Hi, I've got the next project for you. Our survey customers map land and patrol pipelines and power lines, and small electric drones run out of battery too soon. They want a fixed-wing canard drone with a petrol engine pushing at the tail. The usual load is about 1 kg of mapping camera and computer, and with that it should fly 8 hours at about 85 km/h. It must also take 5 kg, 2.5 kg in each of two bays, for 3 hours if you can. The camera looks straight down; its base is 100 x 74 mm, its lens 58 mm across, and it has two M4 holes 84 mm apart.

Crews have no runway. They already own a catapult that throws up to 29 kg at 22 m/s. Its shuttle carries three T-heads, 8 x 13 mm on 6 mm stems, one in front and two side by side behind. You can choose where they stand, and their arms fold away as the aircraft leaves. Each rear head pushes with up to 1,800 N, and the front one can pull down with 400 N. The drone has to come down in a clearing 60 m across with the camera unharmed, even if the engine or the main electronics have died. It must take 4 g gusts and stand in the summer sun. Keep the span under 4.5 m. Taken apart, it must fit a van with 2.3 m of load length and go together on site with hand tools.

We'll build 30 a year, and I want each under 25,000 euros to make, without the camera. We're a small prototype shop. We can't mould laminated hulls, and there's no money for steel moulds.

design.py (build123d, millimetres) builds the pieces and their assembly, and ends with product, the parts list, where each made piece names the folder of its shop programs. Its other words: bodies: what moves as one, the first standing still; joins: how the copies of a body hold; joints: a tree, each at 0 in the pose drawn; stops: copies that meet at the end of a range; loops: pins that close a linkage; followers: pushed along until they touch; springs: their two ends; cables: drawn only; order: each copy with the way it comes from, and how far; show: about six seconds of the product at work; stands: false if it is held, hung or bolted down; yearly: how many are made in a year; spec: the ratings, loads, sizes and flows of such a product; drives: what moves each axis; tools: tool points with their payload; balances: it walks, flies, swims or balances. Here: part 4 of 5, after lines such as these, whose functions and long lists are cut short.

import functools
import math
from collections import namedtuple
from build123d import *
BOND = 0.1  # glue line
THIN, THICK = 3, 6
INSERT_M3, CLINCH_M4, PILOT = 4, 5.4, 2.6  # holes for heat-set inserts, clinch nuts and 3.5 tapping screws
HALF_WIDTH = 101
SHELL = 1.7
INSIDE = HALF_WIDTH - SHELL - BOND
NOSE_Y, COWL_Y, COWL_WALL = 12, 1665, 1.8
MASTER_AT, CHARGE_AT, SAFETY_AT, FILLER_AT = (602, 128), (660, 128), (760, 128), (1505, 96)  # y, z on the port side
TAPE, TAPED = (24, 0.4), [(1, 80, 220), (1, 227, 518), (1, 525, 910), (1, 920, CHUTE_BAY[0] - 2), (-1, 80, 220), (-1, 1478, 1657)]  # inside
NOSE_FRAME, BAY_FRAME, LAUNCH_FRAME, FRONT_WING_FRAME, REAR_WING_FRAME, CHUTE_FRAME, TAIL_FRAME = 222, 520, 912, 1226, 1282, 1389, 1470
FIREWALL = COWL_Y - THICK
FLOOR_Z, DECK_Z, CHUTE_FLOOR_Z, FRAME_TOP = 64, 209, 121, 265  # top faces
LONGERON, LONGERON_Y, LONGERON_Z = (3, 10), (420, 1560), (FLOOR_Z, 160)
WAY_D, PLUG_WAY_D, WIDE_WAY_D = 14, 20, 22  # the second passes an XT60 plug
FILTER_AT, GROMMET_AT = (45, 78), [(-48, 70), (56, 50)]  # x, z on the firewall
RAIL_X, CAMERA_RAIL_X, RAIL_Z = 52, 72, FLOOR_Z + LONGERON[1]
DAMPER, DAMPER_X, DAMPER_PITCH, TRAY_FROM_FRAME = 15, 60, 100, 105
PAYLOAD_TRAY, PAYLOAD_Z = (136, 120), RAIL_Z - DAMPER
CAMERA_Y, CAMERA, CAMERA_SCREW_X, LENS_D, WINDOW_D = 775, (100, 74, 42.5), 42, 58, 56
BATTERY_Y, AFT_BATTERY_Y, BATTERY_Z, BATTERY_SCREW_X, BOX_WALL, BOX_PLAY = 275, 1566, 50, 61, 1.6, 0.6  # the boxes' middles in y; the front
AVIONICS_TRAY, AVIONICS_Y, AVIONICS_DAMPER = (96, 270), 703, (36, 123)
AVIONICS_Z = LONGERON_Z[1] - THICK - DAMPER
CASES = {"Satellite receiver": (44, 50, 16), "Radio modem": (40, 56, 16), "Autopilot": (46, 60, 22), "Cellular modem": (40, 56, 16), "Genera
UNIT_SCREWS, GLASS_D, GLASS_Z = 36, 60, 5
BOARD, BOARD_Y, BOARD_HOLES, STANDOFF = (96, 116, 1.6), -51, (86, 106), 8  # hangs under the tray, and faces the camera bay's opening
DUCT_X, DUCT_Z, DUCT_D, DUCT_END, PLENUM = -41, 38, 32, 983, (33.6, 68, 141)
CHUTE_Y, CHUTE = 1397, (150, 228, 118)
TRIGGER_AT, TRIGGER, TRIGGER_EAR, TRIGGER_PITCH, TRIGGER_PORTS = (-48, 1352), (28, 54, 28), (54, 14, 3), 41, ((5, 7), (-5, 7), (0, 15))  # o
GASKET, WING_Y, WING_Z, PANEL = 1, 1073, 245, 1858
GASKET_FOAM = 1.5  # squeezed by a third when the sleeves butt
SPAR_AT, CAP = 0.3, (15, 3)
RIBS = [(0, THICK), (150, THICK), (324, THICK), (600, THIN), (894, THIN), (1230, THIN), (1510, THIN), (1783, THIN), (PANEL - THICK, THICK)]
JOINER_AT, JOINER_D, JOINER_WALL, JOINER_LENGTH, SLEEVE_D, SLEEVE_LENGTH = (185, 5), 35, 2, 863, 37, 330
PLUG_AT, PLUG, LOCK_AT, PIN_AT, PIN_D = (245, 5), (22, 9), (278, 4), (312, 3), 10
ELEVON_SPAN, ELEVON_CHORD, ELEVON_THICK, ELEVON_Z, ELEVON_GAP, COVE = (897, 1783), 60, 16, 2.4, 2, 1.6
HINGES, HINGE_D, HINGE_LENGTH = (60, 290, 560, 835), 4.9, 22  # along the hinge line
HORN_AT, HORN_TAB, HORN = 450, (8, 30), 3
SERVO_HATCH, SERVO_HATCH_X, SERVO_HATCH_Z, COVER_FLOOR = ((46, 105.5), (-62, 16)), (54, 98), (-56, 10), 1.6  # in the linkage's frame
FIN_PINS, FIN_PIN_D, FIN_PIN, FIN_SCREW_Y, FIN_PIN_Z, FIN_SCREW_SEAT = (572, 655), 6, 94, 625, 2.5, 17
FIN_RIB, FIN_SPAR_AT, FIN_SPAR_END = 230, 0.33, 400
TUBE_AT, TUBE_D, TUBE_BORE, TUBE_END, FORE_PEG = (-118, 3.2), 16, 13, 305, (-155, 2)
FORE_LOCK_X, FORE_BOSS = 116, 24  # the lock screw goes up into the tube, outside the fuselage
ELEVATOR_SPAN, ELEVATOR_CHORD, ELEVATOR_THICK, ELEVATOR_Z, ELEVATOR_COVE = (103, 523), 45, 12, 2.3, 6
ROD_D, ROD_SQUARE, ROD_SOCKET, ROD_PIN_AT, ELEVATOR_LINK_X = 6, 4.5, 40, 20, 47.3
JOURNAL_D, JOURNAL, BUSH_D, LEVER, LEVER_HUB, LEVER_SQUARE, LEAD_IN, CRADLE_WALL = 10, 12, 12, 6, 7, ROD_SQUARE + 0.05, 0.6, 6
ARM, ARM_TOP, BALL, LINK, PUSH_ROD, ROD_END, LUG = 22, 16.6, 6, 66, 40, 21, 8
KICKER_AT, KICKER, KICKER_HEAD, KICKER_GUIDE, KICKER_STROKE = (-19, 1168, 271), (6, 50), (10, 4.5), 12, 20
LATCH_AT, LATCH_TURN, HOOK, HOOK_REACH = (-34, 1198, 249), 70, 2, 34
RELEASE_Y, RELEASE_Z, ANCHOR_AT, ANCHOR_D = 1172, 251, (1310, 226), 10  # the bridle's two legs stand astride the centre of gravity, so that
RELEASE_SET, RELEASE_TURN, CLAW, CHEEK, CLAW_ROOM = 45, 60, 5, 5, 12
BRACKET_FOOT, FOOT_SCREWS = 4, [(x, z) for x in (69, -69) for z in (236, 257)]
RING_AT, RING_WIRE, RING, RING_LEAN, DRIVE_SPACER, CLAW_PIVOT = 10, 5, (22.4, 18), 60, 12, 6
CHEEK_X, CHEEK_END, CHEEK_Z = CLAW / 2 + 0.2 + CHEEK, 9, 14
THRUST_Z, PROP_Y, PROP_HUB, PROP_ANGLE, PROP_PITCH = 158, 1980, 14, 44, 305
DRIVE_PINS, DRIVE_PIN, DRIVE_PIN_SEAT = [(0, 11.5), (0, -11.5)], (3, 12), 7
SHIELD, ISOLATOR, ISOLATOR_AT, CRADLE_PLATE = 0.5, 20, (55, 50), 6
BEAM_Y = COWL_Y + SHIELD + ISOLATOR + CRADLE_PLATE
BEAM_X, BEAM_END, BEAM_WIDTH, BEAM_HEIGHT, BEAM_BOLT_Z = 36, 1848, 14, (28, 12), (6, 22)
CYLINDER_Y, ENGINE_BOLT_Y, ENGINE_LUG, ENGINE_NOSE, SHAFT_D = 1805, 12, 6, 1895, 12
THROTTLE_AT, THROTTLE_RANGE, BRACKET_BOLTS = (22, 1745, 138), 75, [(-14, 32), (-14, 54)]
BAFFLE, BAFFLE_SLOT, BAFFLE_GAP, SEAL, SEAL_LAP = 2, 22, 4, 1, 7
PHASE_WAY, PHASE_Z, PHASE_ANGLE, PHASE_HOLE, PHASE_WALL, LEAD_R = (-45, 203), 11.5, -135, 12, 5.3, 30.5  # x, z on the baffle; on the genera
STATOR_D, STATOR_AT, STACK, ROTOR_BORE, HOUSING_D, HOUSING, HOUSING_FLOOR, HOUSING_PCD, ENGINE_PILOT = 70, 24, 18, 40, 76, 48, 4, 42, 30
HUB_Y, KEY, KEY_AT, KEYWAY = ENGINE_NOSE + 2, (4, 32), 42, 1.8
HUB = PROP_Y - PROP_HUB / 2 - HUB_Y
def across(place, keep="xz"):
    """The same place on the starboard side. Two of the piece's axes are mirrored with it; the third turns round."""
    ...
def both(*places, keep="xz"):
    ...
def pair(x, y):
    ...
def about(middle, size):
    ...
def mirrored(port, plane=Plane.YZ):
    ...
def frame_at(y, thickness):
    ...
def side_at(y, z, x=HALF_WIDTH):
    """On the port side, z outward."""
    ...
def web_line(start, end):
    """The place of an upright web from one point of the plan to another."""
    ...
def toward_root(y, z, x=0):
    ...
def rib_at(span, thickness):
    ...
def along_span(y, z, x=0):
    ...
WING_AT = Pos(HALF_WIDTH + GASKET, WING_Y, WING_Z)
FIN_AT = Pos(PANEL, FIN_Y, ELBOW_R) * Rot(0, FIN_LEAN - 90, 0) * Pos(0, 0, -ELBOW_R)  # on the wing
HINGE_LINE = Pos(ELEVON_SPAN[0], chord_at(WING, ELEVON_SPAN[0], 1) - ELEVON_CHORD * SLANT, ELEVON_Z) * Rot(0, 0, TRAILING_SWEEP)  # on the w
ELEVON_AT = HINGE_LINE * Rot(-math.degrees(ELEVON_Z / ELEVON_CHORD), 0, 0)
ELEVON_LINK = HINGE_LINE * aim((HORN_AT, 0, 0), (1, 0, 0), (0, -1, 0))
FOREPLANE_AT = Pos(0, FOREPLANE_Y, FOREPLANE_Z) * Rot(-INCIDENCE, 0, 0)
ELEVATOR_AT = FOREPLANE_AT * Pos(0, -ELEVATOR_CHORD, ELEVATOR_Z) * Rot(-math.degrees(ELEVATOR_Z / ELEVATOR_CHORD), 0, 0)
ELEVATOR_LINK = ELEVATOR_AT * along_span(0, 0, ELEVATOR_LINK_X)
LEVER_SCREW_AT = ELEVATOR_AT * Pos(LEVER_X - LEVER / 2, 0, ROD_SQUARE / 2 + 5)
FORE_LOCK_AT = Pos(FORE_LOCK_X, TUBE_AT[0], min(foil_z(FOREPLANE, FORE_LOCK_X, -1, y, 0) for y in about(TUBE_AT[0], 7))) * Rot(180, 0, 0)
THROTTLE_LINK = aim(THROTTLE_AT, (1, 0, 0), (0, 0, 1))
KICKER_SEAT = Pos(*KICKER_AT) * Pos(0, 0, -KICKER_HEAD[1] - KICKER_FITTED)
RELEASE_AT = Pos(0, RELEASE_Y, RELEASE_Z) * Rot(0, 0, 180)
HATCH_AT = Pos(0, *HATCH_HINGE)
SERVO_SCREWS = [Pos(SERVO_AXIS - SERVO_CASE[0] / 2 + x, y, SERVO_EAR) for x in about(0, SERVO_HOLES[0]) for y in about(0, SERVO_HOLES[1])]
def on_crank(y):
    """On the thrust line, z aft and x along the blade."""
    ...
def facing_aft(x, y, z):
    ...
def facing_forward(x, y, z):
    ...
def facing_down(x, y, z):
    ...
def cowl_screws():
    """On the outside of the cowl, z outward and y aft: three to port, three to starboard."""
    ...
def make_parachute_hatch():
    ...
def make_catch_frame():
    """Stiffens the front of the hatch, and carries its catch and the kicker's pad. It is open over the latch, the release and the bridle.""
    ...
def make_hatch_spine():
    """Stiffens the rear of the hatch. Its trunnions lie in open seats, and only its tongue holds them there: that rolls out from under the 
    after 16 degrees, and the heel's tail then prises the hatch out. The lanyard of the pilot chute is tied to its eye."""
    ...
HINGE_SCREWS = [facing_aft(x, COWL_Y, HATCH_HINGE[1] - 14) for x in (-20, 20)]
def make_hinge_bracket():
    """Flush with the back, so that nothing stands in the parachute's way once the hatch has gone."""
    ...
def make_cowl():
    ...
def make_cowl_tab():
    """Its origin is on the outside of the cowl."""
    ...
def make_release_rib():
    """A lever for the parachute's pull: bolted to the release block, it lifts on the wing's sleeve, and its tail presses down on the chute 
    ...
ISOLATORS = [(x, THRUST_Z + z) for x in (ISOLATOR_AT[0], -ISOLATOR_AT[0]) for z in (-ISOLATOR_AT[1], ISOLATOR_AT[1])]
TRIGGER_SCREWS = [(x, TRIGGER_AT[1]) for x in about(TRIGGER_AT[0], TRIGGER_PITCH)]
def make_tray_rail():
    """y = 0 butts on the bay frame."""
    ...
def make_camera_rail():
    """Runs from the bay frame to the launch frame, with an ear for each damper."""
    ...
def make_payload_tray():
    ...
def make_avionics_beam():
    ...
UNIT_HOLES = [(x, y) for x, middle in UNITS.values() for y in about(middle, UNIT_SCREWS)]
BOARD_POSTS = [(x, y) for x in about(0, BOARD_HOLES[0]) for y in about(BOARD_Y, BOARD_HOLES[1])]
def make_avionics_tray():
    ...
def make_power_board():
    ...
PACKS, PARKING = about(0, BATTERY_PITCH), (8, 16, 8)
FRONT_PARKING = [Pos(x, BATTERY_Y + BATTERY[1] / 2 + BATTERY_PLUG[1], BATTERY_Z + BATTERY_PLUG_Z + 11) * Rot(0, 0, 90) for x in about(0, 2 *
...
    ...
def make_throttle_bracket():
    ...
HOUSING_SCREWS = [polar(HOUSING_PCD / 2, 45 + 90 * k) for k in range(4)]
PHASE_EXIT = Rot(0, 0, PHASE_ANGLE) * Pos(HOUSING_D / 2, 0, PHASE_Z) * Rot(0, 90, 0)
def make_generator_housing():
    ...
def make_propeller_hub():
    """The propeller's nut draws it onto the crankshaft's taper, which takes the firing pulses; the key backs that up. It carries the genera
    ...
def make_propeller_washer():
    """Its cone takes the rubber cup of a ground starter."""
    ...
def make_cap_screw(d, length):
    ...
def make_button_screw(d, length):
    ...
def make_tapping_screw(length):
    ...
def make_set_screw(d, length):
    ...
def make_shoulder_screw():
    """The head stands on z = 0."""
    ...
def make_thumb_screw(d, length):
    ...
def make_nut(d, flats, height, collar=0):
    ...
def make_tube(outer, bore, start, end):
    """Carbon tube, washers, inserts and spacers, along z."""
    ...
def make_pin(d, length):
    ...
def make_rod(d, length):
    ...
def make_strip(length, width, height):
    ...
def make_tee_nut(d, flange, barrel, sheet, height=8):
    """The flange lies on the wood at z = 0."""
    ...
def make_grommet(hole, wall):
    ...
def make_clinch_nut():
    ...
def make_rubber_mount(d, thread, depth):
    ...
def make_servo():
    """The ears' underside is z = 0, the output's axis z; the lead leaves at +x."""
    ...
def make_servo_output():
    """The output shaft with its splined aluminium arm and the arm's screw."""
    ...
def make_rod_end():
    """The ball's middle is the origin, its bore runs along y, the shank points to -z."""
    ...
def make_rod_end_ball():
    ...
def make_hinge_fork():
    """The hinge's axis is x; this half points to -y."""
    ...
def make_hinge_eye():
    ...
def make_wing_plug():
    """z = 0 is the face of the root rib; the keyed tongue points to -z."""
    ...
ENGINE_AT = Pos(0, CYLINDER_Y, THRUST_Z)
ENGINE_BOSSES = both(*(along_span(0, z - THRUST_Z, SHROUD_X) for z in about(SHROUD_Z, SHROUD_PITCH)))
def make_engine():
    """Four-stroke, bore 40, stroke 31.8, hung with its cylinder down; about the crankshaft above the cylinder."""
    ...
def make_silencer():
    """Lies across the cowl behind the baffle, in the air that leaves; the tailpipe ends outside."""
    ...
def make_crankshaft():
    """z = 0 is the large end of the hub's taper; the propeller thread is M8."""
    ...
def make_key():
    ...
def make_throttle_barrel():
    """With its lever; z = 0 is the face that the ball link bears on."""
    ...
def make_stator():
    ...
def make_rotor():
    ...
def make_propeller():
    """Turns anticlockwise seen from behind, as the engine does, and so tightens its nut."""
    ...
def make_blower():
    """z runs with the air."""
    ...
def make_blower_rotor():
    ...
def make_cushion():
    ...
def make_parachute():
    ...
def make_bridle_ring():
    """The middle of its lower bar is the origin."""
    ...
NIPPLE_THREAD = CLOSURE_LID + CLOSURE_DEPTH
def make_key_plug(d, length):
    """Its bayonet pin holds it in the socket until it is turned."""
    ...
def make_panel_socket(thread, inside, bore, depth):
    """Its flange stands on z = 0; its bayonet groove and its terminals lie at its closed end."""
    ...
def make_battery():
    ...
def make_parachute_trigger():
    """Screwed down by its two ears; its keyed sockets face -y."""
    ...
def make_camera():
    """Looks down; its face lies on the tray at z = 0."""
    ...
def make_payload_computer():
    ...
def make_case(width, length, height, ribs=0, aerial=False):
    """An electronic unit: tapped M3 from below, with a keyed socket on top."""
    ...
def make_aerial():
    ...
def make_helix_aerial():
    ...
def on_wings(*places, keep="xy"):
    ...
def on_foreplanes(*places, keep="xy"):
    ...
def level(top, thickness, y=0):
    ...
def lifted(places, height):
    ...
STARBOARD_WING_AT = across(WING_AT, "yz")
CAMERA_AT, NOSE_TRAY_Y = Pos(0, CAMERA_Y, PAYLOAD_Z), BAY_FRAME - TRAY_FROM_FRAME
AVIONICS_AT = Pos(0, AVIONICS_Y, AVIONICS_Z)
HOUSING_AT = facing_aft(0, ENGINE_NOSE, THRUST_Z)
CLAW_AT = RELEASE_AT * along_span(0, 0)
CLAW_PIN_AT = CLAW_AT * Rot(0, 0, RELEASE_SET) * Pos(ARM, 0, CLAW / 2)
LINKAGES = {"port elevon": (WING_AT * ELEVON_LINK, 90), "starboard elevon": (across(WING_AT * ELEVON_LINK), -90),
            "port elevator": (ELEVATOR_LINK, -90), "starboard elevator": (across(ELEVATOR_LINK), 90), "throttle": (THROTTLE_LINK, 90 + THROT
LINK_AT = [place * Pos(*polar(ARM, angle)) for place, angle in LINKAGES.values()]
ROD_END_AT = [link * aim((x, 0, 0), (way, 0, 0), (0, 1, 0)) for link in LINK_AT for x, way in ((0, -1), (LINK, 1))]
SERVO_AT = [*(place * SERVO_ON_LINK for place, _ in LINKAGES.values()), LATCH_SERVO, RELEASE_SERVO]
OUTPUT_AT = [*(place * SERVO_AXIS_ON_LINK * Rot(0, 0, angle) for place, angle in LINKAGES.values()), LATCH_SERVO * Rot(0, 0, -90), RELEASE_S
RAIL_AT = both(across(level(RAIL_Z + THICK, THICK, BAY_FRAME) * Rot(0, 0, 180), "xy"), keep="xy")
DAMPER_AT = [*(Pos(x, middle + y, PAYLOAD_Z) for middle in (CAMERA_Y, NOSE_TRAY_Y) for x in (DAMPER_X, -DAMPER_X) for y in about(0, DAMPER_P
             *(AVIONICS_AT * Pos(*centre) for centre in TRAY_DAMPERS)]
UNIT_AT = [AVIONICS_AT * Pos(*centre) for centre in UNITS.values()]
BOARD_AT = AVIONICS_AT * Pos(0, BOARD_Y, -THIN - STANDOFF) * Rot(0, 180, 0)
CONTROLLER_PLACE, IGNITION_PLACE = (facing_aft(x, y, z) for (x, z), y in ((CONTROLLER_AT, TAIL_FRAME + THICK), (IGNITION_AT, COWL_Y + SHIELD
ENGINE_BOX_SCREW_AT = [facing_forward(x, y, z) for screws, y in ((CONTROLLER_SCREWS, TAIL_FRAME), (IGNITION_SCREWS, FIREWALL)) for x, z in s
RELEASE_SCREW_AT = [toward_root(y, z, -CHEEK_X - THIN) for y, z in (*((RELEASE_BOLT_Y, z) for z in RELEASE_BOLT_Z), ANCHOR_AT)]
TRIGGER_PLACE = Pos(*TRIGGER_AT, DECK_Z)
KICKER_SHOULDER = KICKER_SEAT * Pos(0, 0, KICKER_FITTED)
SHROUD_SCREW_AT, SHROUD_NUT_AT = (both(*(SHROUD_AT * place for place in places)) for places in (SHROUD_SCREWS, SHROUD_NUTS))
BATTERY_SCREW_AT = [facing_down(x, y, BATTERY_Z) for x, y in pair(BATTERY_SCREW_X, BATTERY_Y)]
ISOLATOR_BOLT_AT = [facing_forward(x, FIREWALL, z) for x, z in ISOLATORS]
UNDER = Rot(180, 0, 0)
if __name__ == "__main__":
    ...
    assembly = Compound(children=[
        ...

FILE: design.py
        side_at(*MASTER_AT) * make_panel_socket(20, 30, 12.05, 18.5),  # Master socket-1
        side_at(*MASTER_AT) * make_key_plug(12, 18),  # Master plug-1
        toward_root(*MASTER_AT, HALF_WIDTH - SHELL) * make_nut(20, 30, 10),  # Master nut-1
        side_at(*CHARGE_AT) * make_panel_socket(12, 20, 8, 8),  # Charging socket-1
        *[toward_root(*centre, HALF_WIDTH - SHELL) * make_nut(12, 18, 6) for centre in (FILLER_AT, SAFETY_AT, CHARGE_AT)],  # Panel nut
        *[facing_aft(x, FIREWALL, z) * make_grommet(16, THICK) for x, z in GROMMET_AT],  # Grommet

        make_battery_box(),  # Battery box-1
        make_aft_battery_box(),  # Aft battery box-1
        *[place * Pos(-PARKING[0] / 2, 0, 0) * make_strip(*PARKING) for place in AFT_PARKING + FRONT_PARKING],  # Parking socket
        *[Pos(x, BATTERY_Y, BATTERY_Z) * make_battery() for x in PACKS],  # Battery
        *[place * make_battery_lid() for place in (level(BATTERY_Z, THIN, BATTERY_Y), level(AFT_BOX_TOP + THIN, THIN, AFT_BATTERY_Y) * Rot(0, 0, 90))],  # Battery lid
        *[place * make_tube(INSERT_M3, 3, -4, 0) for place in BATTERY_SCREW_AT + AFT_BOX_INSERTS],  # Battery insert
        *[place * make_button_screw(3, 8) for place in lifted(BATTERY_SCREW_AT + AFT_BOX_INSERTS, THIN)],  # Battery screw
        *[place * make_tray_rail() for place in RAIL_AT],  # Tray rail
        *[place * make_camera_rail() for place in both(level(RAIL_Z + THICK, THICK), keep="xy")],  # Camera rail
        *[level(PAYLOAD_Z, THIN, y) * make_payload_tray() for y in (CAMERA_Y, NOSE_TRAY_Y)],  # Payload tray
        *[place * make_rubber_mount(DAMPER, 4, 6) for place in DAMPER_AT],  # Damper
        *[place * make_button_screw(4, 10) for place in lifted(DAMPER_AT, DAMPER + THICK)],  # Damper screw
        *[place * UNDER * make_button_screw(4, 8) for place in lifted(DAMPER_AT, -THIN)],  # Tray screw
        CAMERA_AT * make_camera(),  # Camera-1
        *[CAMERA_AT * facing_down(x, y, -THIN) * make_button_screw(4, 8) for x, y in pair(CAMERA_SCREW_X, 0)],  # Camera screw
        Pos(0, NOSE_TRAY_Y, PAYLOAD_Z) * make_payload_computer(),  # Payload computer-1
        *[facing_down(x, y, PAYLOAD_Z - THIN) * make_button_screw(4, 8) for x, y in pair(CAMERA_SCREW_X, NOSE_TRAY_Y)],  # Computer screw
        *[level(LONGERON_Z[1], THICK, y) * make_avionics_beam() for y in about(AVIONICS_Y, 2 * AVIONICS_DAMPER[1])],  # Avionics beam
        level(AVIONICS_Z, THIN, AVIONICS_Y) * make_avionics_tray(),  # Avionics tray-1
        UNIT_AT[0] * make_case(*CASES["Satellite receiver"], aerial=True),  # Satellite receiver-1
        UNIT_AT[1] * make_case(*CASES["Radio modem"], aerial=True),  # Radio modem-1
        UNIT_AT[2] * make_case(*CASES["Autopilot"]),  # Autopilot-1
        UNIT_AT[3] * make_case(*CASES["Cellular modem"], aerial=True),  # Cellular modem-1
        UNIT_AT[0] * Pos(0, 0, CASES["Satellite receiver"][2]) * make_helix_aerial(),  # Satellite aerial-1
        UNIT_AT[1] * Pos(0, 0, CASES["Radio modem"][2]) * make_aerial(),  # Radio aerial-1
        UNIT_AT[3] * Pos(0, 0, CASES["Cellular modem"][2]) * make_aerial(),  # Cellular aerial-1
        *[AVIONICS_AT * facing_down(x, y, -THIN) * make_button_screw(3, 8) for x, y in UNIT_HOLES],  # Unit screw
        BOARD_AT * make_power_board(),  # Power board-1
        *[AVIONICS_AT * facing_down(x, y, -THIN) * make_nut(3, 5.5, STANDOFF) for x, y in BOARD_POSTS],  # Standoff
        *[AVIONICS_AT * Pos(*centre) * make_button_screw(3, 6) for centre in BOARD_POSTS],  # Standoff screw
        *[AVIONICS_AT * facing_down(x, y, -THIN - STANDOFF - BOARD[2]) * make_button_screw(3, 5) for x, y in BOARD_POSTS],  # Board screw
        CONTROLLER_PLACE * make_case(*CASES["Generator controller"], ribs=7),  # Generator controller-1
        IGNITION_PLACE * make_case(*CASES["Ignition unit"]),  # Ignition unit-1
        *[place * make_button_screw(3, 10) for place in ENGINE_BOX_SCREW_AT],  # Engine box screw

        make_blower_duct(),  # Blower duct-1
        make_blower_clamp(),  # Blower clamp-1
        *[place * make_tapping_screw(13) for place in SADDLE_SCREWS],  # Blower screw
        BLOWER_AT * make_blower_inlet(),  # Blower inlet-1
        BLOWER_AT * make_blower(),  # Blower-1
        BLOWER_AT * make_blower_rotor(),  # Blower rotor-1
        facing_aft(DUCT_X, DUCT_END + 0.5, DUCT_Z) * make_duct_flap(),  # Duct flap-1
        make_cushion(),  # Landing cushion-1
        Pos(0, CHUTE_Y, CHUTE_FLOOR_Z + THIN) * make_parachute(),  # Parachute-1
        make_latch_bracket(),  # Latch bracket-1
        make_release_bracket(),  # Release bracket-1
        *[facing_aft(x, FRONT_WING_FRAME + THICK, z) * make_tee_nut(4, 15, 5.3, 1.1) for x, z in FOOT_SCREWS],  # Foot nut
        *[facing_forward(x, FRONT_WING_FRAME - BRACKET_FOOT, z) * make_button_screw(4, 12) for x, z in FOOT_SCREWS],  # Foot screw
        OUTPUT_AT[5] * Pos(0, 0, ARM_TOP + HOOK / 2) * make_latch_hook(),  # Latch hook-1
        OUTPUT_AT[5] * Pos(ARM, 0, ARM_TOP + HOOK) * make_button_screw(3, 5),  # Hook screw-1
        KICKER_SHOULDER * make_shoulder_screw(),  # Kicker-1
        KICKER_SHOULDER * facing_down(0, 0, -KICKER[1]) * make_nut(5, 8, 4.7, 1.5),  # Kicker nut-1
        KICKER_SEAT * make_kicker_spring(),  # Kicker spring-1
        *[place * make_release_rib() for place in both(rib_at(CHEEK_X, THIN), keep="xy")],  # Release rib
        CLAW_AT * make_release_block(),  # Release block-1
        *[across(place) * make_nut(5, 8, 4.7, 1.5) for place in RELEASE_SCREW_AT],  # Release nut
        *[place * make_cap_screw(5, 30) for place in RELEASE_SCREW_AT],  # Release screw
        along_span(*ANCHOR_AT) * make_bridle_anchor(),  # Bridle anchor-1
        CLAW_AT * make_release_claw(),  # Release claw-1
        CLAW_AT * Pos(0, 0, -7) * make_pin(CLAW_PIVOT, 14),  # Claw pivot-1
        CLAW_PIN_AT * make_tube(6, 3.2, -CLAW - DRIVE_SPACER, -CLAW),  # Claw spacer-1
        CLAW_PIN_AT * make_cap_screw(3, 20),  # Claw screw-1
        RELEASE_AT * Pos(0, 0, RING_AT) * Rot(RING_LEAN, 0, 0) * make_bridle_ring(),  # Bridle ring-1
        TRIGGER_PLACE * make_parachute_trigger(),  # Parachute trigger-1
        *[facing_down(x, y, DECK_Z - THIN) * make_tee_nut(4, 15, 5.3, 1.1, 6) for x, y in TRIGGER_SCREWS],  # Trigger nut
        *[Pos(x, y, DECK_Z + TRIGGER_EAR[2]) * make_button_screw(4, 6) for x, y in TRIGGER_SCREWS],  # Trigger screw
        make_parachute_hatch(),  # Parachute hatch-1
        make_hatch_spine(),  # Hatch spine-1
        make_catch_frame(),  # Catch frame-1
        HATCH_AT * make_hinge_bracket(),  # Hinge bracket-1
        *[place * make_tapping_screw(13) for place in HINGE_SCREWS],  # Bracket screw

        *[place * make_servo() for place in SERVO_AT],  # Servo
        *[place * make_servo_output() for place in OUTPUT_AT],  # Servo output
        *[place * ear * make_tapping_screw(9.5) for place in SERVO_AT for ear in SERVO_SCREWS],  # Servo screw
        *[place * make_rod_end() for place in ROD_END_AT],  # Rod end
        *[place * make_rod_end_ball() for place in ROD_END_AT],  # Rod end ball
        *[link * Pos(x, 0, BALL / 2) * make_cap_screw(3, 10) for link in LINK_AT for x in (0, LINK)],  # Ball screw
        *[link * along_span(0, 0, (LINK + PUSH_ROD) / 2) * make_rod(3, PUSH_ROD) for link in LINK_AT],  # Push rod
        *[place * UNDER * make_nut(3, 5.5, 1.5) for place in lifted(ROD_END_AT, -ROD_END)],  # Jam nut

        WING_AT * make_port_upper_skin(),  # Port upper skin-1
        WING_AT * make_port_lower_skin(),  # Port lower skin-1
        STARBOARD_WING_AT * make_starboard_upper_skin(),  # Starboard upper skin-1
        STARBOARD_WING_AT * make_starboard_lower_skin(),  # Starboard lower skin-1
        WING_AT * make_nose_bead(),  # Port nose bead-1
        STARBOARD_WING_AT * mirrored(make_nose_bead()),  # Starboard nose bead-1
        WING_AT * wing_lining(1),  # Port upper lining-1
        WING_AT * wing_lining(-1),  # Port lower lining-1
        STARBOARD_WING_AT * mirrored(wing_lining(1)),  # Starboard upper lining-1
        STARBOARD_WING_AT * mirrored(wing_lining(-1)),  # Starboard lower lining-1
        *[place * make_strip(CAP_LENGTH, *CAP) for place in on_wings(cap_at(-1), cap_at(1))],  # Spar cap
        *[place * make_spar_web() for place in on_wings(web_line(*map(spar_point, WEB_SPAN)))],  # Spar web
        *[place * make_inner_rear_web() for place in on_wings(rear_web_place(THICK, ELEVON_SPAN[0] - THIN, THIN)[0])],  # Inner rear web
        *[place * make_hinge_web() for place in on_wings(rear_web_place(*ELEVON_SPAN, THICK)[0])],  # Hinge web
        *[place * make_wing_rib(1) for place in on_wings(rib_at(*RIBS[0]))],  # Wing rib 1
        *[place * make_wing_rib(2) for place in on_wings(rib_at(*RIBS[1]))],  # Wing rib 2
        *[place * make_wing_rib(3) for place in on_wings(rib_at(*RIBS[2]))],  # Wing rib 3
        *[place * make_wing_rib(4) for place in on_wings(rib_at(*RIBS[3]))],  # Wing rib 4
        *[place * make_wing_rib(5) for place in on_wings(rib_at(*RIBS[4]))],  # Wing rib 5
        *[place * make_wing_rib(6) for place in on_wings(rib_at(*RIBS[5]))],  # Wing rib 6
        *[place * make_wing_rib(7) for place in on_wings(rib_at(*RIBS[6]))],  # Wing rib 7
        *[place * make_wing_rib(8) for place in on_wings(rib_at(*RIBS[7]))],  # Wing rib 8
        *[place * make_wing_rib(9) for place in on_wings(rib_at(*RIBS[8]))],  # Wing rib 9
        *[place * make_tube(SLEEVE_D, JOINER_D + 0.1, -GASKET, SLEEVE_LENGTH) for place in on_wings(along_span(*JOINER_AT), keep="xz")],  # Wing sleeve
        *[place * make_sleeve_web(1) for place in on_wings(sleeve_web_place(1)[0])],  # Sleeve web 1
        *[place * make_sleeve_web(2) for place in on_wings(sleeve_web_place(2)[0])],  # Sleeve web 2
        *[place * make_sleeve_web(3) for place in on_wings(sleeve_web_place(3)[0])],  # Sleeve web 3
        *[place * make_sleeve_web(4) for place in on_wings(sleeve_web_place(4)[0])],  # Sleeve web 4
        *[place * make_sleeve_cap() for place in on_wings(rib_at(SLEEVE_LENGTH, THIN) * Pos(*JOINER_AT))],  # Sleeve cap
        *[place * make_root_gasket() for place in on_wings(rib_at(-GASKET_FOAM, GASKET_FOAM))],  # Root gasket
        *[place * make_incidence_pin() for place in on_wings(along_span(*PIN_AT), keep="xz")],  # Incidence pin
        *[place * make_wing_plug() for place in on_wings(along_span(*PLUG_AT), keep="xz")],  # Wing plug
        *[place * make_tee_nut(5, 17, 6.5, 1.2) for place in on_wings(along_span(*LOCK_AT, THICK), keep="xz")],  # Wing nut plate
        *[place * make_thumb_screw(5, 16) for place in on_wings(toward_root(*LOCK_AT, INSIDE - THICK - WING_AT.position.X), keep="xz")],  # Wing lock
        *[place * make_elevon() for place in on_wings(ELEVON_AT)],  # Elevon
        *[place * make_elevon_horn() for place in on_wings(ELEVON_LINK * Pos(0, 0, HORN_X - HORN_AT))],  # Elevon horn
        *[place * make_hinge_fork() for place in on_wings(*(HINGE_LINE * Pos(x, 0, 0) for x in HINGES))],  # Hinge fork
        *[place * make_hinge_eye() for place in on_wings(*(ELEVON_AT * Pos(x, 0, 0) for x in HINGES))],  # Hinge eye
        WING_AT * make_port_servo_frame(),  # Port servo frame-1
        WING_AT * make_port_servo_cover(),  # Port servo cover-1
        STARBOARD_WING_AT * make_starboard_servo_frame(),  # Starboard servo frame-1

        STARBOARD_WING_AT * make_starboard_servo_cover(),  # Starboard servo cover-1
        *[place * make_tube(INSERT_M3, 3, -4, 0) for place in on_wings(*lifted(COVER_SCREWS, -COVER_FLOOR), keep="xz")],  # Cover insert
        *[place * make_button_screw(3, 6) for place in on_wings(*COVER_SCREWS, keep="xz")],  # Cover screw

        *[place * make_pin(FIN_PIN_D, FIN_PIN) for place in on_wings(*(along_span(y, FIN_PIN_Z, ELEVON_SPAN[1]) for y in FIN_PINS), keep="xz")],  # Fin pin
        *[place * make_tee_nut(4, 15, 5.3, 1.1) for place in on_wings(toward_root(FIN_SCREW_Y, FIN_PIN_Z, PANEL - THICK), keep="xz")],  # Fin nut plate
        *[place * make_cap_screw(4, 25) for place in on_wings(along_span(FIN_SCREW_Y, FIN_PIN_Z, PANEL + FIN_SCREW_SEAT), keep="xz")],  # Fin screw
        WING_AT * make_port_fin_elbow(),  # Port fin elbow-1
        STARBOARD_WING_AT * make_starboard_fin_elbow(),  # Starboard fin elbow-1
        *[place * make_left_fin_skin() for place in on_wings(FIN_AT)],  # Left fin skin
        *[place * make_right_fin_skin() for place in on_wings(FIN_AT)],  # Right fin skin
        *[place * make_fin_spar() for place in on_wings(FIN_AT * fin_spar_place()[0])],  # Fin spar
        *[place * make_fin_rib() for place in on_wings(FIN_AT * rib_at(FIN_RIB, THIN))],  # Fin rib

        make_foreplane_cradle(),  # Foreplane cradle-1
        FOREPLANE_AT * along_span(*TUBE_AT) * make_foreplane_tube(),  # Foreplane tube-1
        FOREPLANE_AT * make_port_upper_foreplane_skin(),  # Port upper foreplane skin-1
        FOREPLANE_AT * make_port_lower_foreplane_skin(),  # Port lower foreplane skin-1
        FOREPLANE_AT * make_port_foreplane_root(),  # Port foreplane root-1
        FOREPLANE_AT * make_port_foreplane_tip(),  # Port foreplane tip-1
        FOREPLANE_AT * make_starboard_upper_foreplane_skin(),  # Starboard upper foreplane skin-1
        FOREPLANE_AT * make_starboard_lower_foreplane_skin(),  # Starboard lower foreplane skin-1
        FOREPLANE_AT * make_starboard_foreplane_root(),  # Starboard foreplane root-1
        FOREPLANE_AT * make_starboard_foreplane_tip(),  # Starboard foreplane tip-1
        *[place * make_foreplane_rib() for place in on_foreplanes(rib_at(*FORE_RIB))],  # Foreplane rib
        *[place * make_foreplane_spar() for place in on_foreplanes(foreplane_web_place(*FORE_SPAR)[0])],  # Foreplane spar
        *[place * make_foreplane_web() for place in on_foreplanes(foreplane_web_place(*FORE_WEB)[0])],  # Foreplane web
        *[FOREPLANE_AT * along_span(*TUBE_AT, x) * make_foreplane_insert() for x in (FORE_LOCK_X, -FORE_LOCK_X)],  # Foreplane insert
        *[place * make_button_screw(4, 16) for place in on_foreplanes(FORE_LOCK_AT, keep="xz")],  # Foreplane lock
        *[place * make_elevator() for place in both(ELEVATOR_AT, keep="xy")],  # Elevator
        *[place * make_torque_rod() for place in both(ELEVATOR_AT, keep="xy")],  # Torque rod
        *[place * make_pin(2, 10) for place in both(ELEVATOR_AT * Pos(ELEVATOR_SPAN[0] + ROD_PIN_AT, 0, -5))],  # Cross pin
        *[place * make_pin(3, 20) for place in both(ELEVATOR_AT * along_span(0, 0, ELEVATOR_SPAN[1] - 9.5))],  # Elevator pivot
        *[place * make_elevator_lever() for place in both(ELEVATOR_LINK * Pos(0, 0, -BALL / 2) * Rot(0, 0, -90))],  # Elevator lever
        *[place * make_set_screw(3, 5) for place in both(LEVER_SCREW_AT)],  # Lever screw
        *[place * make_tube(BUSH_D, JOURNAL_D + 0.05, *BUSH_X) for place in both(ELEVATOR_AT * along_span(0, 0))],  # Lever bush

        *[facing_aft(x, COWL_Y + SHIELD, z) * make_rubber_mount(ISOLATOR, 6, 8) for x, z in ISOLATORS],  # Isolator
        *[place * make_tube(12, 6.4, 0, 1.6) for place in ISOLATOR_BOLT_AT],  # Firewall washer
        *[place * make_cap_screw(6, 14) for place in lifted(ISOLATOR_BOLT_AT, 1.6)],  # Firewall screw
        Pos(0, 0, THRUST_Z) * frame_at(BEAM_Y - CRADLE_PLATE, CRADLE_PLATE) * make_cradle_plate(),  # Cradle plate-1
        *[facing_aft(x, BEAM_Y, z) * make_cap_screw(6, 12) for x, z in ISOLATORS],  # Cradle screw
        *[along_span(BEAM_Y, THRUST_Z, x) * make_engine_beam() for x in (BEAM_X, -BEAM_X)],  # Engine beam
        *[facing_forward(x, BEAM_Y - CRADLE_PLATE, THRUST_Z + z) * make_cap_screw(5, 16) for x, z in BEAM_BOLTS],  # Beam screw
        ENGINE_AT * make_engine(),  # Engine-1
        ENGINE_AT * make_silencer(),  # Silencer-1
        on_crank(HUB_Y) * make_crankshaft(),  # Crankshaft-1
        THROTTLE_LINK * Pos(0, 0, -BALL / 2) * Rot(0, 0, LINKAGES["throttle"][1]) * make_throttle_barrel(),  # Throttle barrel-1
        *[facing_down(x, y, THRUST_Z - ENGINE_LUG) * make_cap_screw(5, 16) for x, y in ENGINE_BOLTS],  # Engine screw
        make_throttle_bracket(),  # Throttle bracket-1
        *[facing_aft(x, BEAM_Y + 4, THRUST_Z + z) * make_cap_screw(4, 10) for x, z in BRACKET_BOLTS],  # Throttle bracket screw
        *[place * make_cylinder_shroud() for place in both(SHROUD_AT)],  # Cylinder shroud
        *[place * make_clinch_nut() for place in SHROUD_NUT_AT],  # Shroud nut
        *[place * make_button_screw(4, 8) for place in SHROUD_SCREW_AT],  # Shroud screw
        frame_at(BEAM_END, BAFFLE) * make_cooling_baffle(),  # Cooling baffle-1
        frame_at(BEAM_END + BAFFLE, SEAL) * make_baffle_seal(),  # Baffle seal-1
        facing_aft(PHASE_WAY[0], BEAM_END, PHASE_WAY[1]) * make_grommet(WAY_D, BAFFLE),  # Baffle grommet-1
        *[facing_aft(x, BEAM_END + BAFFLE, z) * make_button_screw(4, 8) for x, z in BAFFLE_SCREWS],  # Baffle screw
        HOUSING_AT * make_generator_housing(),  # Generator housing-1
        HOUSING_AT * PHASE_EXIT * Pos(0, 0, -PHASE_WALL) * make_grommet(PHASE_HOLE, PHASE_WALL),  # Housing grommet-1
        *[HOUSING_AT * Pos(*centre, HOUSING_FLOOR) * make_cap_screw(4, 10) for centre in HOUSING_SCREWS],  # Housing screw
        HOUSING_AT * Pos(0, 0, STATOR_AT) * make_stator(),  # Generator stator-1
        on_crank(ENGINE_NOSE + STATOR_AT) * make_rotor(),  # Generator rotor-1
        on_crank(HUB_Y) * make_key(),  # Hub key-1
        on_crank(HUB_Y) * make_propeller_hub(),  # Propeller hub-1
        *[on_crank(HUB_Y) * Pos(*centre, HUB - DRIVE_PIN_SEAT) * make_pin(*DRIVE_PIN) for centre in DRIVE_PINS],  # Drive pin
        on_crank(PROP_Y) * make_propeller(),  # Propeller-1
        on_crank(PROP_Y + PROP_HUB / 2) * make_propeller_washer(),  # Propeller washer-1
        on_crank(PROP_Y + PROP_HUB / 2 + 3) * make_nut(8, 13, 6.8, 2.4),  # Propeller nut-1
        make_cowl(),  # Cowl-1
        *[place * make_cowl_tab() for place in cowl_screws()],  # Cowl tab
        *[place * make_tube(INSERT_M3, 3, -4, 0) for place in lifted(cowl_screws(), -COWL_WALL - BOND)],  # Cowl insert
        *[place * make_button_screw(3, 6) for place in cowl_screws()],  # Cowl screw
    ])


# The product

SIDES = ("Port", "Starboard")
WHITE, ORANGE, PRINTED, PLYWOOD, CARBON = "white paint", "#e8873a paint", "#d9d6cf plastic", "plywood", "#202124 plastic"
ALUMINIUM, STAINLESS = "aluminium 6061-T6", "stainless steel 304"
UP, DOWN, AFT, AHEAD, PORT, STARBOARD = [0, 0, 1], [0, 0, -1], [0, 1, 0], [0, -1, 0], [1, 0, 0], [-1, 0, 0]


def made(material, finish, *names, **more):
    return {name: {"folder": name.lower().replace(" ", "_"), "material": material, "finish": finish, **more} for name in names}


def standard(size, *names):
    return {name: {"bought": size} for name in names}


def unit(name, material, finish, grams, *threads):
    return {"bought": name, "material": material, "finish": finish, "grams": grams, **({"threads": list(threads)} if threads else {})}


def carbon(name, area, length):
    return unit(f"carbon fibre {name}, cut to {length:g}", "carbon fibre", CARBON, round(area * length * 1.55e-3, 1))


def ring_area(outer, bore):
    return math.pi * (outer ** 2 - bore ** 2) / 4


def point(place, x=0, y=0, z=0):
    return [round(v, 3) for v in (place * Pos(x, y, z)).position]


def way(place, x=0, y=0, z=1):
    return [round(v, 5) for v in (place * Pos(x, y, z)).position - place.position]


def thread(d, start, end, place=Location(), male=False, pitch=None):
    return {"male": male, "d": d, "pitch": pitch or {3: 0.5, 4: 0.7, 5: 0.8, 6: 1, 8: 1.25}[d], "from": point(place, z=start), "to": point(place, z=end)}


def case(name, rating, grams, aerial=False):
    top = CASES[name][2]
    return {name: unit(rating, "aluminium", "#30343a paint", grams, *(thread(3, 0, 6, Pos(0, y)) for y in about(0, UNIT_SCREWS)), *[thread(6, top, top - 6, pitch=0.7)] * aerial)}


def rubber_mount(d, size, depth, grams):
    return unit(f"silicone buffer mount {d} x {d} M{size}, two tapped holes", "silicone", "black rubber", grams, thread(size, 0, depth), thread(size, d, d - depth))


def run(name, last, first=1):
    return [f"{name}-{k}" for k in range(first, last + 1)]


def share(name, k, count=1):
    """The copies that belong to side or linkage k."""
    return run(name, count * (k + 1), count * k + 1)


def joined(how, copy, *others):
    return [[copy, other, how] for other in others]


def paired(how, firsts, seconds):
    return [[a, b, how] for a, b in zip(firsts, seconds)]


def put(copies, source=None, travel=60, **more):
    return {"put": [copies] if isinstance(copies, str) else copies, **({"from": source, "travel": travel} if source else {}), **more}


def group(name, *steps):
    return {"group": name, "steps": list(steps)}


def one_by_one(copies, places, travel=30):
    return [put(copy, way(place), travel) for copy, place in zip(copies, places)]


ENGINE = "four-stroke petrol aero motor 40 cm3, 2.8 kW, with pumped carburettor, silencer and Hall sensor"
GENERATOR = "frameless starter-generator 70 x 18, 12 V 250 W, 0.02 N m/A, 80 A for 1 s"
SERVO = "sealed digital servo, standard case, 12 V 2 A (takes 10 to 16), 3.2 N m, with aluminium arm"
BLOWER = "brushless fan motor in a 50 mm duct, 12 V 48 W (takes 10 to 16), with impeller, driver and two supply leads joined by diodes"
ROD_END_NAME, HINGE_NAME, CONNECTOR = "rod end M3, female", "pin hinge 4.9 x 44", "keyed wing connector, 6 poles, 5 A"
SAFETY, MASTER = "safety key switch, bayonet plug, 12 V 5 A", "battery master switch, bayonet plug, 12 V 60 A"
LINING = "carbon cloth 160 g/m2, PVC foam sheet 3 mm of 60 kg/m3 and glass cloth 50 g/m2, in epoxy, cut to size"
SMA = thread(6, 0, -5, male=True, pitch=0.7)

PIECES = {
    **made("PET", WHITE, "Port shell", "Starboard shell"),
    **made("PET", ORANGE, "Cushion cover"),
    **made("ASA", WHITE, "Port upper skin", "Starboard upper skin"),
    **made("ASA", ORANGE, "Port lower skin", "Starboard lower skin"),
    **made("PC", WHITE, "Nose cover", "Parachute hatch"),
    **made("PC", ORANGE, "Camera panel", "Left fin skin", "Right fin skin",
           *(f"{side} {face} foreplane skin" for side in SIDES for face in ("upper", "lower"))),
    **made("PA12", WHITE, "Nose tip", "Hinge bracket"),
    **made("PA12", WHITE, "Cowl", inside="black paint"),
    **made("PA12", "black paint", "Blower inlet"),
    **made("PA12", ORANGE, *(f"{side} {name}" for side in SIDES for name in ("fin elbow", "foreplane tip", "servo cover"))),
    **made("PA12", PRINTED, "Foreplane cradle", "Battery box", "Aft battery box", "Screw ledge", "Magnet ledge", "Window bezel", "Blower duct", "Blower clamp", "Latch bracket", "Release bracket", "Hatch spine", "Catch frame",
           "Throttle bracket", "Cowl tab", "Foreplane rib", *(f"{side} {name}" for side in SIDES for name in ("foreplane root", "servo frame"))),
    **made("plywood", PLYWOOD, "Nose frame", "Bay frame", "Launch frame", "Front wing frame", "Rear wing frame", "Chute frame", "Tail frame", "Firewall", "Tank floor",
           "Recovery deck", "Parachute floor", "Floor panel", "Root plate", "Launch keel", "Front keel", "Tray rail", "Camera rail", "Payload tray", "Avionics beam", "Avionics tray", "Battery lid", "Spar web", "Inner rear web",
           "Hinge web", "Sleeve cap", "Fin spar", "Fin rib", "Foreplane spar", "Foreplane web", *(f"Wing rib {k + 1}" for k in range(len(RIBS))), *(f"Sleeve web {k + 1}" for k in range(4))),
    **made("spruce", WHITE, "Elevon"),
    **made("spruce", ORANGE, "Elevator"),
    **made("foam", "white plastic", "Root gasket"),
    **made("HDPE", "#e9e6dc plastic", "Tank"),
    **made("rubber", "black rubber", "Duct flap"),
    **made("silicone", "#b5482f rubber", "Baffle seal"),
    **made(ALUMINIUM, "aluminium", "Heat shield", "Cradle plate", "Engine beam", "Generator housing", "Propeller hub", "Propeller washer", "Tank closure",
           "Release block", "Release rib", "Bridle anchor", "Launch socket", "Pin plate", "Incidence pin", "Elevon horn", "Elevator lever", "Foreplane insert"),
    **made("aluminium 5052-H32", "aluminium", "Cylinder shroud"),
    **made(ALUMINIUM, "black paint", "Cooling baffle"),
    **made(STAINLESS, "stainless steel", "Latch hook", "Torque rod"),
    **made("stainless steel 420", "stainless steel", "Release claw"),
    **made("spring steel", "steel", "Kicker spring"),
    **made("FR4", "green", "Power board"),

    "Longeron": carbon("strip 10 x 3", math.prod(LONGERON), LONGERON_Y[1] - LONGERON_Y[0]),
    "Spar cap": carbon("strip 15 x 3", math.prod(CAP), CAP_LENGTH),
    "Wing joiner": carbon("tube 35 x 31", ring_area(JOINER_D, JOINER_D - 2 * JOINER_WALL), JOINER_LENGTH),
    "Centre sleeve": carbon("tube 37 x 35", ring_area(SLEEVE_D, JOINER_D), 2 * HALF_WIDTH),
    "Wing sleeve": carbon("tube 37 x 35", ring_area(SLEEVE_D, JOINER_D), SLEEVE_LENGTH + GASKET),
    "Foreplane tube": carbon("tube 16 x 13", ring_area(TUBE_D, TUBE_BORE), 2 * TUBE_END),
    "Fin pin": carbon("rod 6", ring_area(FIN_PIN_D, 0), FIN_PIN),
    **{f"Seam tape {k + 1}": unit(f"glass tape 24 wide in epoxy, cut to {end - start}", "glass fibre", "#d8dcc8 plastic", round(math.prod(TAPE) * (end - start) * 1.7e-3, 1)) for k, (_, start, end) in enumerate(TAPED)},
    **{f"{side} {face} lining": unit(LINING, "carbon fibre", CARBON, 275) for side in SIDES for face in ("upper", "lower")},
    **{f"{side} nose bead": unit("bead of epoxy filled with microballoons", "epoxy resin", "#d8dcc8 plastic", 50) for side in SIDES},
    "Engine": unit(ENGINE, "aluminium", "aluminium", 960, *(thread(4, 0, -8, facing_aft(0, ENGINE_NOSE - CYLINDER_Y, 0) * Pos(*centre)) for centre in HOUSING_SCREWS),
                   *(thread(4, 0, -9, place) for place in ENGINE_BOSSES)),
    "Silencer": unit(ENGINE, "stainless steel", "stainless steel", 110),
    "Crankshaft": unit(ENGINE, "steel", "steel", 190, thread(8, HUB - 6, HUB + 28.3, male=True)),
    "Throttle barrel": unit(ENGINE, "brass", "brass", 15, thread(3, 0, -4, Pos(ARM, 0))),
    "Generator stator": unit(GENERATOR, "electrical steel and copper", "copper", 273),
    "Generator rotor": unit(GENERATOR, "steel and magnets", "steel", 112),
    "Hub key": unit("parallel key DIN 6885 A 4 x 4 x 32", "steel", "steel", 3.9),
    "Propeller": unit("carbon pusher propeller 17 x 12, two blades, drilled for two drive pins", "carbon fibre", "black plastic", 95),
    "Isolator": rubber_mount(ISOLATOR, 6, 8, 17),
    "Damper": rubber_mount(DAMPER, 4, 6, 7),
    "Servo": unit(SERVO, "aluminium", "black plastic", 63),
    "Servo output": unit(SERVO, "aluminium", "aluminium", 5, thread(3, ARM_TOP, ARM_TOP - 3.5, Pos(ARM, 0))),
    "Rod end": unit(ROD_END_NAME, "aluminium", "aluminium", 2.2, thread(3, -ROD_END, 10 - ROD_END)),
    "Rod end ball": unit(ROD_END_NAME, "steel", "steel", 1.4),
    "Hinge fork": unit(HINGE_NAME, "PA6", "white plastic", 0.5),
    "Hinge eye": unit(HINGE_NAME, "PA6", "white plastic", 0.5),
    "Wing plug": unit(CONNECTOR, "PA6", "green plastic", 4),
    "Wing socket": unit(CONNECTOR.replace("connector", "socket"), "PA6", "green plastic", 4),
    "Wing nut plate": unit("tee nut M5 x 8, four prongs, steel", "mild steel", "zinc steel", 2.7, thread(5, -6.8, 1.2)),
    **dict.fromkeys(("Fin nut plate", "Foot nut"), unit("tee nut M4 x 8, four prongs, steel", "mild steel", "zinc steel", 1.9, thread(4, -6.9, 1.1))),
    **dict.fromkeys(("Floor nut", "Trigger nut"), unit("tee nut M4 x 6, four prongs, steel", "mild steel", "zinc steel", 1.7, thread(4, -4.9, 1.1))),
    "Wing lock": unit("knurled thumb screw DIN 653 M5 x 16, with locking patch", "steel", "zinc steel", 12, thread(5, 0, -16, male=True)),
    "Kicker": unit("shoulder screw 6 x 50, M5, stainless", "stainless steel", "stainless steel", 14, thread(5, -KICKER[1], -KICKER[1] - 9.5, male=True)),
    "Lever bush": unit("wrapped plain bush 10 x 12 x 12, steel lined with PTFE", "steel", "zinc steel", 3),
    "Standoff": unit("brass pillar M3 x 8, tapped through", "brass", "brass", 1.4, thread(3, 0, STANDOFF)),
    "Claw spacer": unit("spacer sleeve 6 x 3.2 x 12", "aluminium", "aluminium", 0.7),
    "Blower": unit(BLOWER, "PA6", "black plastic", 62),
    "Blower rotor": unit(BLOWER, "PA6", "black plastic", 14),
    "Landing cushion": unit("inflatable landing cushion 90 litres, packed", "coated nylon fabric", "#c9cdd2 plastic", 600),
    "Parachute": unit("recovery parachute for 30 kg with spring-loaded pilot chute and two-leg bridle, packed in its bag", "nylon fabric", "#d9502a plastic", 1850),
    "Parachute trigger": unit("parachute trigger unit with watchdog, accelerometer, barometer and its own protected lithium battery, 11.1 V 0.45 Ah 10 A, servo output 3 A, blower output 5 A", "ABS", "#30343a paint", 70),
    "Bridle ring": unit("welded rectangular ring 5 mm, hardened alloy steel, 6 kN", "alloy steel", "zinc steel", 12),
    "Tank strap": unit("webbing strap 20 mm with buckle", "polyester webbing", "black plastic", 22) | {"flexible": True},
    "Neck clamp": unit("stepless ear clamp 40.8 to 44, band 7 x 0.6, stainless", "stainless steel", "stainless steel", 5),
    "Fuel nipple": unit("double hose nipple M5 for 3 mm hose", "brass", "brass", 4, thread(5, 0, -NIPPLE_THREAD, male=True)),
    "Fuel pick-up": unit("weighted fuel pick-up with felt filter", "brass", "brass", 12),
    "Fuel filter": unit("bulkhead fuel filter M8, 60 micron", "aluminium", "aluminium", 18, thread(8, 0, -16, male=True)),
    "Filler valve": unit("self-sealing fuelling valve M12 x 1", "aluminium", "white paint", 9, thread(12, 0, -22, male=True, pitch=1)),
    "Tank vent": unit("bulkhead vent fitting M6", "aluminium", "white paint", 2, thread(6, 0, -14, male=True)),
    "Safety socket": unit(SAFETY, "PA6", "white plastic", 6, thread(12, 0, -20, male=True, pitch=1)),
    "Safety plug": unit(SAFETY, "PA6", "red plastic", 2),
    "Master socket": unit(MASTER, "PA6", "white plastic", 24, thread(20, 0, -30, male=True, pitch=1.5)),
    "Master plug": unit(MASTER, "PA6", "red plastic", 8),
    "Charging socket": unit("sealed charging socket M12 x 1, 12 V 10 A, fused", "PA6", "white plastic", 7, thread(12, 0, -20, male=True, pitch=1)),
    "Parking socket": unit("blind socket for an XT60 connector", "PA6", "#e3c93a plastic", 2),
    "Grommet": unit("rubber grommet 12 x 16 for a 6 mm wall", "rubber NBR", "black rubber", 1.8),
    "Baffle grommet": unit("silicone grommet 10 x 14 for a 2 mm wall", "silicone", "black rubber", 1),
    "Housing grommet": unit("silicone grommet 8 x 12 for a 5 mm wall", "silicone", "black rubber", 1),
    "Pitot tube": unit("pitot tube 4 x 40", "aluminium", "white paint", 1.2),
    "Battery": unit("LiFePO4 battery 12.8 V 4.5 Ah, 25 A (60 A for 2 s), with protection board, fuse and thermistor", "LiFePO4 cells", "blue plastic", 560),
    "Camera": unit("full-frame mapping camera 61 MP with 35 mm lens, 12 V 6 W (takes 10 to 18)", "magnesium", "black plastic", 420, *(thread(4, 0, 7, Pos(*centre)) for centre in pair(CAMERA_SCREW_X, 0))),
    "Payload computer": unit("payload computer and data recorder, 12 V 12 W (takes 9 to 19)", "aluminium", "#30343a paint", 550, *(thread(4, 0, 7, Pos(*centre)) for centre in pair(CAMERA_SCREW_X, 0))),
    "Camera window": unit("optical glass window 60 x 2", "glass", "clear", 14),
    **case("Autopilot", "autopilot with two inertial units, barometer and airspeed sensor, 5 V 2 W", 90),
    **case("Satellite receiver", "two-band GNSS receiver with compass, 5 V 1 W", 50, True),
    **case("Radio modem", "radio modem 868 MHz, 12 V 4 W (takes 9 to 30)", 55, True),
    **case("Cellular modem", "cellular modem, 12 V 2 W (takes 9 to 30)", 50, True),
    **case("Generator controller", "starter-generator controller and charger 12 V 250 W, 80 A for 1 s", 240),
    **case("Ignition unit", "capacitor-discharge ignition unit 12 V 6 W (takes 6 to 16)", 110),
    "Satellite aerial": unit("GNSS helix aerial, SMA", "ABS", "black plastic", 18, SMA),
    "Radio aerial": unit("stub aerial 868 MHz, SMA", "ABS", "black plastic", 7, SMA),
    "Cellular aerial": unit("stub aerial for cellular bands, SMA", "ABS", "black plastic", 7, SMA),
    **standard("ORING 33x2", "Closure O-ring"),
    **standard("MAGNET 8x3", "Magnet"),
    "Peel magnet": unit("ferrite disc magnet 8 x 3, 4 N on a neodymium one", "ferrite", "#30343a paint", 0.7),
    **standard("INSERT M3x4", "Ledge insert", "Battery insert", "Cover insert", "Cowl insert"),
    **standard("CLINCH M4", "Shroud nut"),
    **standard("ISO4026 M3x5", "Lever screw"),
    **standard("ISO7380 M3x5", "Board screw", "Hook screw"),
    **standard("ISO7380 M3x6", "Panel screw", "Standoff screw", "Cover screw", "Cowl screw"),
    **standard("ISO7380 M3x8", "Battery screw", "Unit screw", "Closure screw"),
    **standard("ISO7380 M3x10", "Engine box screw"),
    **standard("ISO7380 M4x6", "Trigger screw"),
    **standard("ISO7380 M4x8", "Tray screw", "Camera screw", "Computer screw", "Floor screw", "Baffle screw", "Shroud screw"),
    **standard("ISO7380 M4x12", "Foot screw"),
    **standard("ISO7380 M4x16", "Foreplane lock"),
    **standard("ISO7380 M4x10", "Damper screw"),
    **standard("ISO4762 M3x10", "Ball screw"),
    **standard("ISO4762 M3x20", "Claw screw"),
    **standard("ISO4762 M4x10", "Throttle bracket screw", "Housing screw"),
    **standard("ISO4762 M4x25", "Fin screw"),
    **standard("ISO4762 M5x16", "Beam screw", "Engine screw"),
    **standard("ISO4762 M5x20", "Launch screw"),
    **standard("ISO4762 M5x30", "Release screw"),
    **standard("ISO4762 M6x12", "Cradle screw"),
    **standard("ISO4762 M6x14", "Firewall screw"),
    **standard("TAPPING 3.5x9.5", "Servo screw"),
    **standard("TAPPING 3.5x13", "Bracket screw", "Blower screw"),
    **standard("ISO7089 M5", "Frame washer"),
    **standard("ISO7089 M6", "Firewall washer"),
    **standard("ISO4035 M3", "Jam nut"),
    **standard("ISO4035 M6", "Vent nut"),
    **standard("ISO4035 M8", "Filter nut"),
    **standard("ISO4035 M12x1", "Panel nut"),
    **standard("ISO4035 M20x1.5", "Master nut"),
    **standard("ISO7040 M5", "Release nut", "Kicker nut"),
    **standard("ISO7040 M8", "Propeller nut"),
    **standard("ROD M3x40", "Push rod"),
    **standard("ISO2338 2x10", "Cross pin"),
    **standard("ISO2338 3x12", "Drive pin"),
    **standard("ISO2338 3x20", "Elevator pivot"),
    **standard("ISO2338 6x14", "Claw pivot"),
}

SHELLS = ["Port shell-1", "Starboard shell-1"]
TAPES = [f"Seam tape {k + 1}-1" for k in range(len(TAPED))]
COVER_MAGNETS = [*run("Magnet", 2), *run("Peel magnet", 2)]  # the weak pair at the rear lets the cushion peel its cover off
FRAMES = ["Nose frame-1", "Bay frame-1", "Launch frame-1", "Front wing frame-1", "Rear wing frame-1", "Chute frame-1", "Tail frame-1", "Firewall-1"]


# Screws in metal threads are set in medium threadlocker, the fuel nipples in petrol-proof sealant, and hoses are wired onto their tails
# The shells are bonded with a methacrylate adhesive and painted with polyurethane, both proof against petrol
# The baffle's seal is bonded with silicone, and the stator with a heat-resistant retaining compound

def fuselage_joins():
    joins = joined("glue", *SHELLS)
    for k, shell in enumerate(SHELLS):
        lower, upper = share("Longeron", k, 2)
        rails, keel, socket = [f"Tray rail-{k + 1}", f"Camera rail-{k + 1}"], f"Launch keel-{k + 1}", f"Launch socket-{k + 1}"
        joins += joined("glue", shell, "Nose tip-1", *FRAMES, "Tank floor-1", "Recovery deck-1", "Parachute floor-1", lower, upper, *share("Root plate", k), "Centre sleeve-1",
                        *run("Screw ledge", 4), *run("Magnet ledge", 2), *rails, *run("Avionics beam", 2), *TAPES, keel, "Launch socket-3", "Foreplane cradle-1")
        joins += joined("glue", lower, *FRAMES[1:7], "Tank floor-1", *rails) + joined("glue", upper, *FRAMES[1:6], *run("Avionics beam", 2))
        joins += joined("glue", f"Root plate-{k + 1}", *FRAMES[3:5], "Recovery deck-1", "Centre sleeve-1", *share("Wing socket", k), *share("Pin plate", k))
        joins += joined("glue", f"Release rib-{k + 1}", *FRAMES[3:5], "Recovery deck-1", "Centre sleeve-1")
        joins += joined("glue", keel, *FRAMES[6:], socket, "Aft battery box-1") + joined("glue", "Bay frame-1", *rails) + joined("glue", "Launch frame-1", rails[1])
        joins += joined("press", f"Cylinder shroud-{k + 1}", *share("Shroud nut", k, 2))
    return [*joins, *joined("glue", "Tank floor-1", *FRAMES[2:7], "Landing cushion-1"), *joined("glue", "Parachute floor-1", *FRAMES[5:]),
            *joined("glue", "Recovery deck-1", *FRAMES[4:6]), *joined("glue", "Foreplane cradle-1", "Bay frame-1", "Foreplane tube-1", *run("Lever bush", 2)),
            *joined("glue", "Front keel-1", "Launch frame-1", "Port shell-1", "Launch socket-3"), *joined("glue", "Launch socket-3", "Launch frame-1"), *joined("glue", "Cooling baffle-1", "Baffle seal-1"),
            *joined("glue", "Nose frame-1", "Foreplane cradle-1", "Battery box-1"), *joined("glue", "Nose tip-1", "Pitot tube-1"), *joined("glue", "Firewall-1", *run("Cowl tab", 6)),
            *joined("glue", "Blower duct-1", "Launch frame-1", "Duct flap-1", "Landing cushion-1"), *joined("glue", "Blower inlet-1", "Starboard shell-1"), *joined("clamp", "Blower clamp-1", "Blower-1"),
            *joined("glue", "Window bezel-1", "Camera panel-1", "Camera window-1"), *joined("glue", "Parachute hatch-1", "Hatch spine-1", "Catch frame-1"), *joined("glue", "Hatch spine-1", "Catch frame-1"),
            *joined("glue", "Cushion cover-1", *COVER_MAGNETS), *joined("glue", "Magnet ledge-1", *run("Magnet", 4, 3)), *joined("glue", "Magnet ledge-2", *run("Magnet", 6, 5)),
            *paired("magnet", COVER_MAGNETS, run("Magnet", 6, 3)), *joined("press", "Aft battery box-1", *run("Battery insert", 4, 3)), *joined("glue", "Aft battery box-1", *run("Parking socket", 2)),
            *joined("glue", "Battery box-1", *run("Parking socket", 4, 3)), *joined("press", "Recovery deck-1", *run("Trigger nut", 2)),
            *(join for k in range(4) for join in joined("press", f"Screw ledge-{k + 1}", *share("Ledge insert", k, 2))),
            *joined("press", "Battery box-1", *run("Battery insert", 2), *run("Ledge insert", 10, 9)), *paired("press", run("Cowl tab", 6), run("Cowl insert", 6)),
            *joined("press", "Release block-1", "Claw pivot-1"),
            *joined("tie", "Tank-1", *run("Tank strap", 2)), *joined("crimp", "Tank-1", "Neck clamp-1"), *joined("rests", "Parachute-1", "Floor panel-1"),
            *joined("press", "Front wing frame-1", *run("Foot nut", 4)), *joined("press", "Parachute floor-1", *run("Floor nut", 4)),
            *joined("press", "Propeller hub-1", *run("Drive pin", 2)),
            *joined("glue", "Generator stator-1", "Generator housing-1"), *joined("press", "Generator rotor-1", "Propeller hub-1")]


def wing_joins(k):
    side, n = SIDES[k], k + 1
    upper, lower, ribs, caps = f"{side} upper lining-1", f"{side} lower lining-1", [f"Wing rib {r + 1}-{n}" for r in range(len(RIBS))], share("Spar cap", k, 2)
    skins = [f"{side} {face} skin-1" for face in ("lower", "upper")]
    joins = joined("glue", *skins)
    for skin, lining, cap in zip(skins, (lower, upper), caps):
        joins += joined("glue", lining, skin, cap, *ribs, f"{side} nose bead-1", f"Inner rear web-{n}", f"Hinge web-{n}") + joined("glue", cap, f"Spar web-{n}", *ribs)
    for web in range(4):
        joins += joined("glue", f"Sleeve web {web + 1}-{n}", upper, lower, *ribs[web // 2:][:2], f"Wing sleeve-{n}")
    fins = [f"Left fin skin-{n}", f"Right fin skin-{n}"]
    return [*joins, *joined("glue", f"Spar web-{n}", *ribs[3:8]), *joined("glue", f"Wing sleeve-{n}", *ribs[:3], f"Sleeve cap-{n}"),
            *joined("glue", ribs[0], f"Root gasket-{n}", f"Wing plug-{n}"), *joined("glue", f"Incidence pin-{n}", *ribs[:2]), *joined("press", ribs[0], f"Wing nut plate-{n}"),
            *joined("glue", ribs[-1], *share("Fin pin", k, 2), f"Fin nut plate-{n}"), *joined("glue", ribs[-2], *share("Fin pin", k, 2)),
            *joined("glue", lower, f"{side} servo frame-1"), *joined("press", f"{side} servo frame-1", *share("Cover insert", k, 4)),
            *joined("glue", f"Hinge web-{n}", *share("Hinge fork", k, 4)), *joined("glue", f"Elevon-{n}", f"Elevon horn-{n}", *share("Hinge eye", k, 4)),
            *joined("glue", *fins), *joined("glue", f"{side} fin elbow-1", f"Fin spar-{n}"), *(join for skin in fins for join in joined("glue", skin, f"{side} fin elbow-1", f"Fin spar-{n}", f"Fin rib-{n}"))]


def foreplane_joins(k):
    side, n = SIDES[k], k + 1
    skins = [f"{side} {face} foreplane skin-1" for face in ("upper", "lower")]
    inside = [f"{side} foreplane root-1", f"{side} foreplane tip-1", f"Foreplane rib-{n}", f"Foreplane spar-{n}", f"Foreplane web-{n}"]
    return [*joined("glue", *skins), *(join for skin in skins for join in joined("glue", skin, *inside)), *joined("glue", "Foreplane tube-1", f"Foreplane insert-{n}"),
            *joined("glue", f"Elevator-{n}", f"Torque rod-{n}", f"Cross pin-{n}", f"Elevator pivot-{n}")]



SURFACES = [*([f"Elevon-{k + 1}", f"Elevon horn-{k + 1}", *share("Hinge eye", k, 4)] for k in (0, 1)),
            *([f"{name}-{k}" for name in ("Elevator", "Torque rod", "Cross pin", "Elevator pivot", "Elevator lever", "Lever screw")] for k in (1, 2)), ["Throttle barrel-1"]]
RANGES = [(1, [-20, 20]), (-1, [-20, 20]), (1, [-25, 15]), (-1, [-25, 15]), (-1, [0, THROTTLE_RANGE])]  # trailing edges rise, and the throttle opens, toward +
SERVO_RATING = {"rated": 1.1, "peak": 3.2, "speed": 400}


def hinge(name, on, moves, at, axis, **more):
    return {"name": name, "type": "hinge", "on": on, "moves": moves, "at": at, "axis": axis, **more}


BODIES = {"airframe": ["Port shell-1"],
          "propeller": ["Crankshaft-1", "Hub key-1", "Propeller hub-1", *run("Drive pin", 2), "Generator rotor-1", "Propeller-1", "Propeller washer-1", "Propeller nut-1"],
          "blower rotor": ["Blower rotor-1"], "latch arm": ["Servo output-6", "Latch hook-1", "Hook screw-1"], "hatch": ["Parachute hatch-1", "Hatch spine-1", "Catch frame-1"],
          "claw": ["Servo output-7", "Release claw-1", "Claw spacer-1", "Claw screw-1"], "kicker": ["Kicker-1", "Kicker nut-1"]}
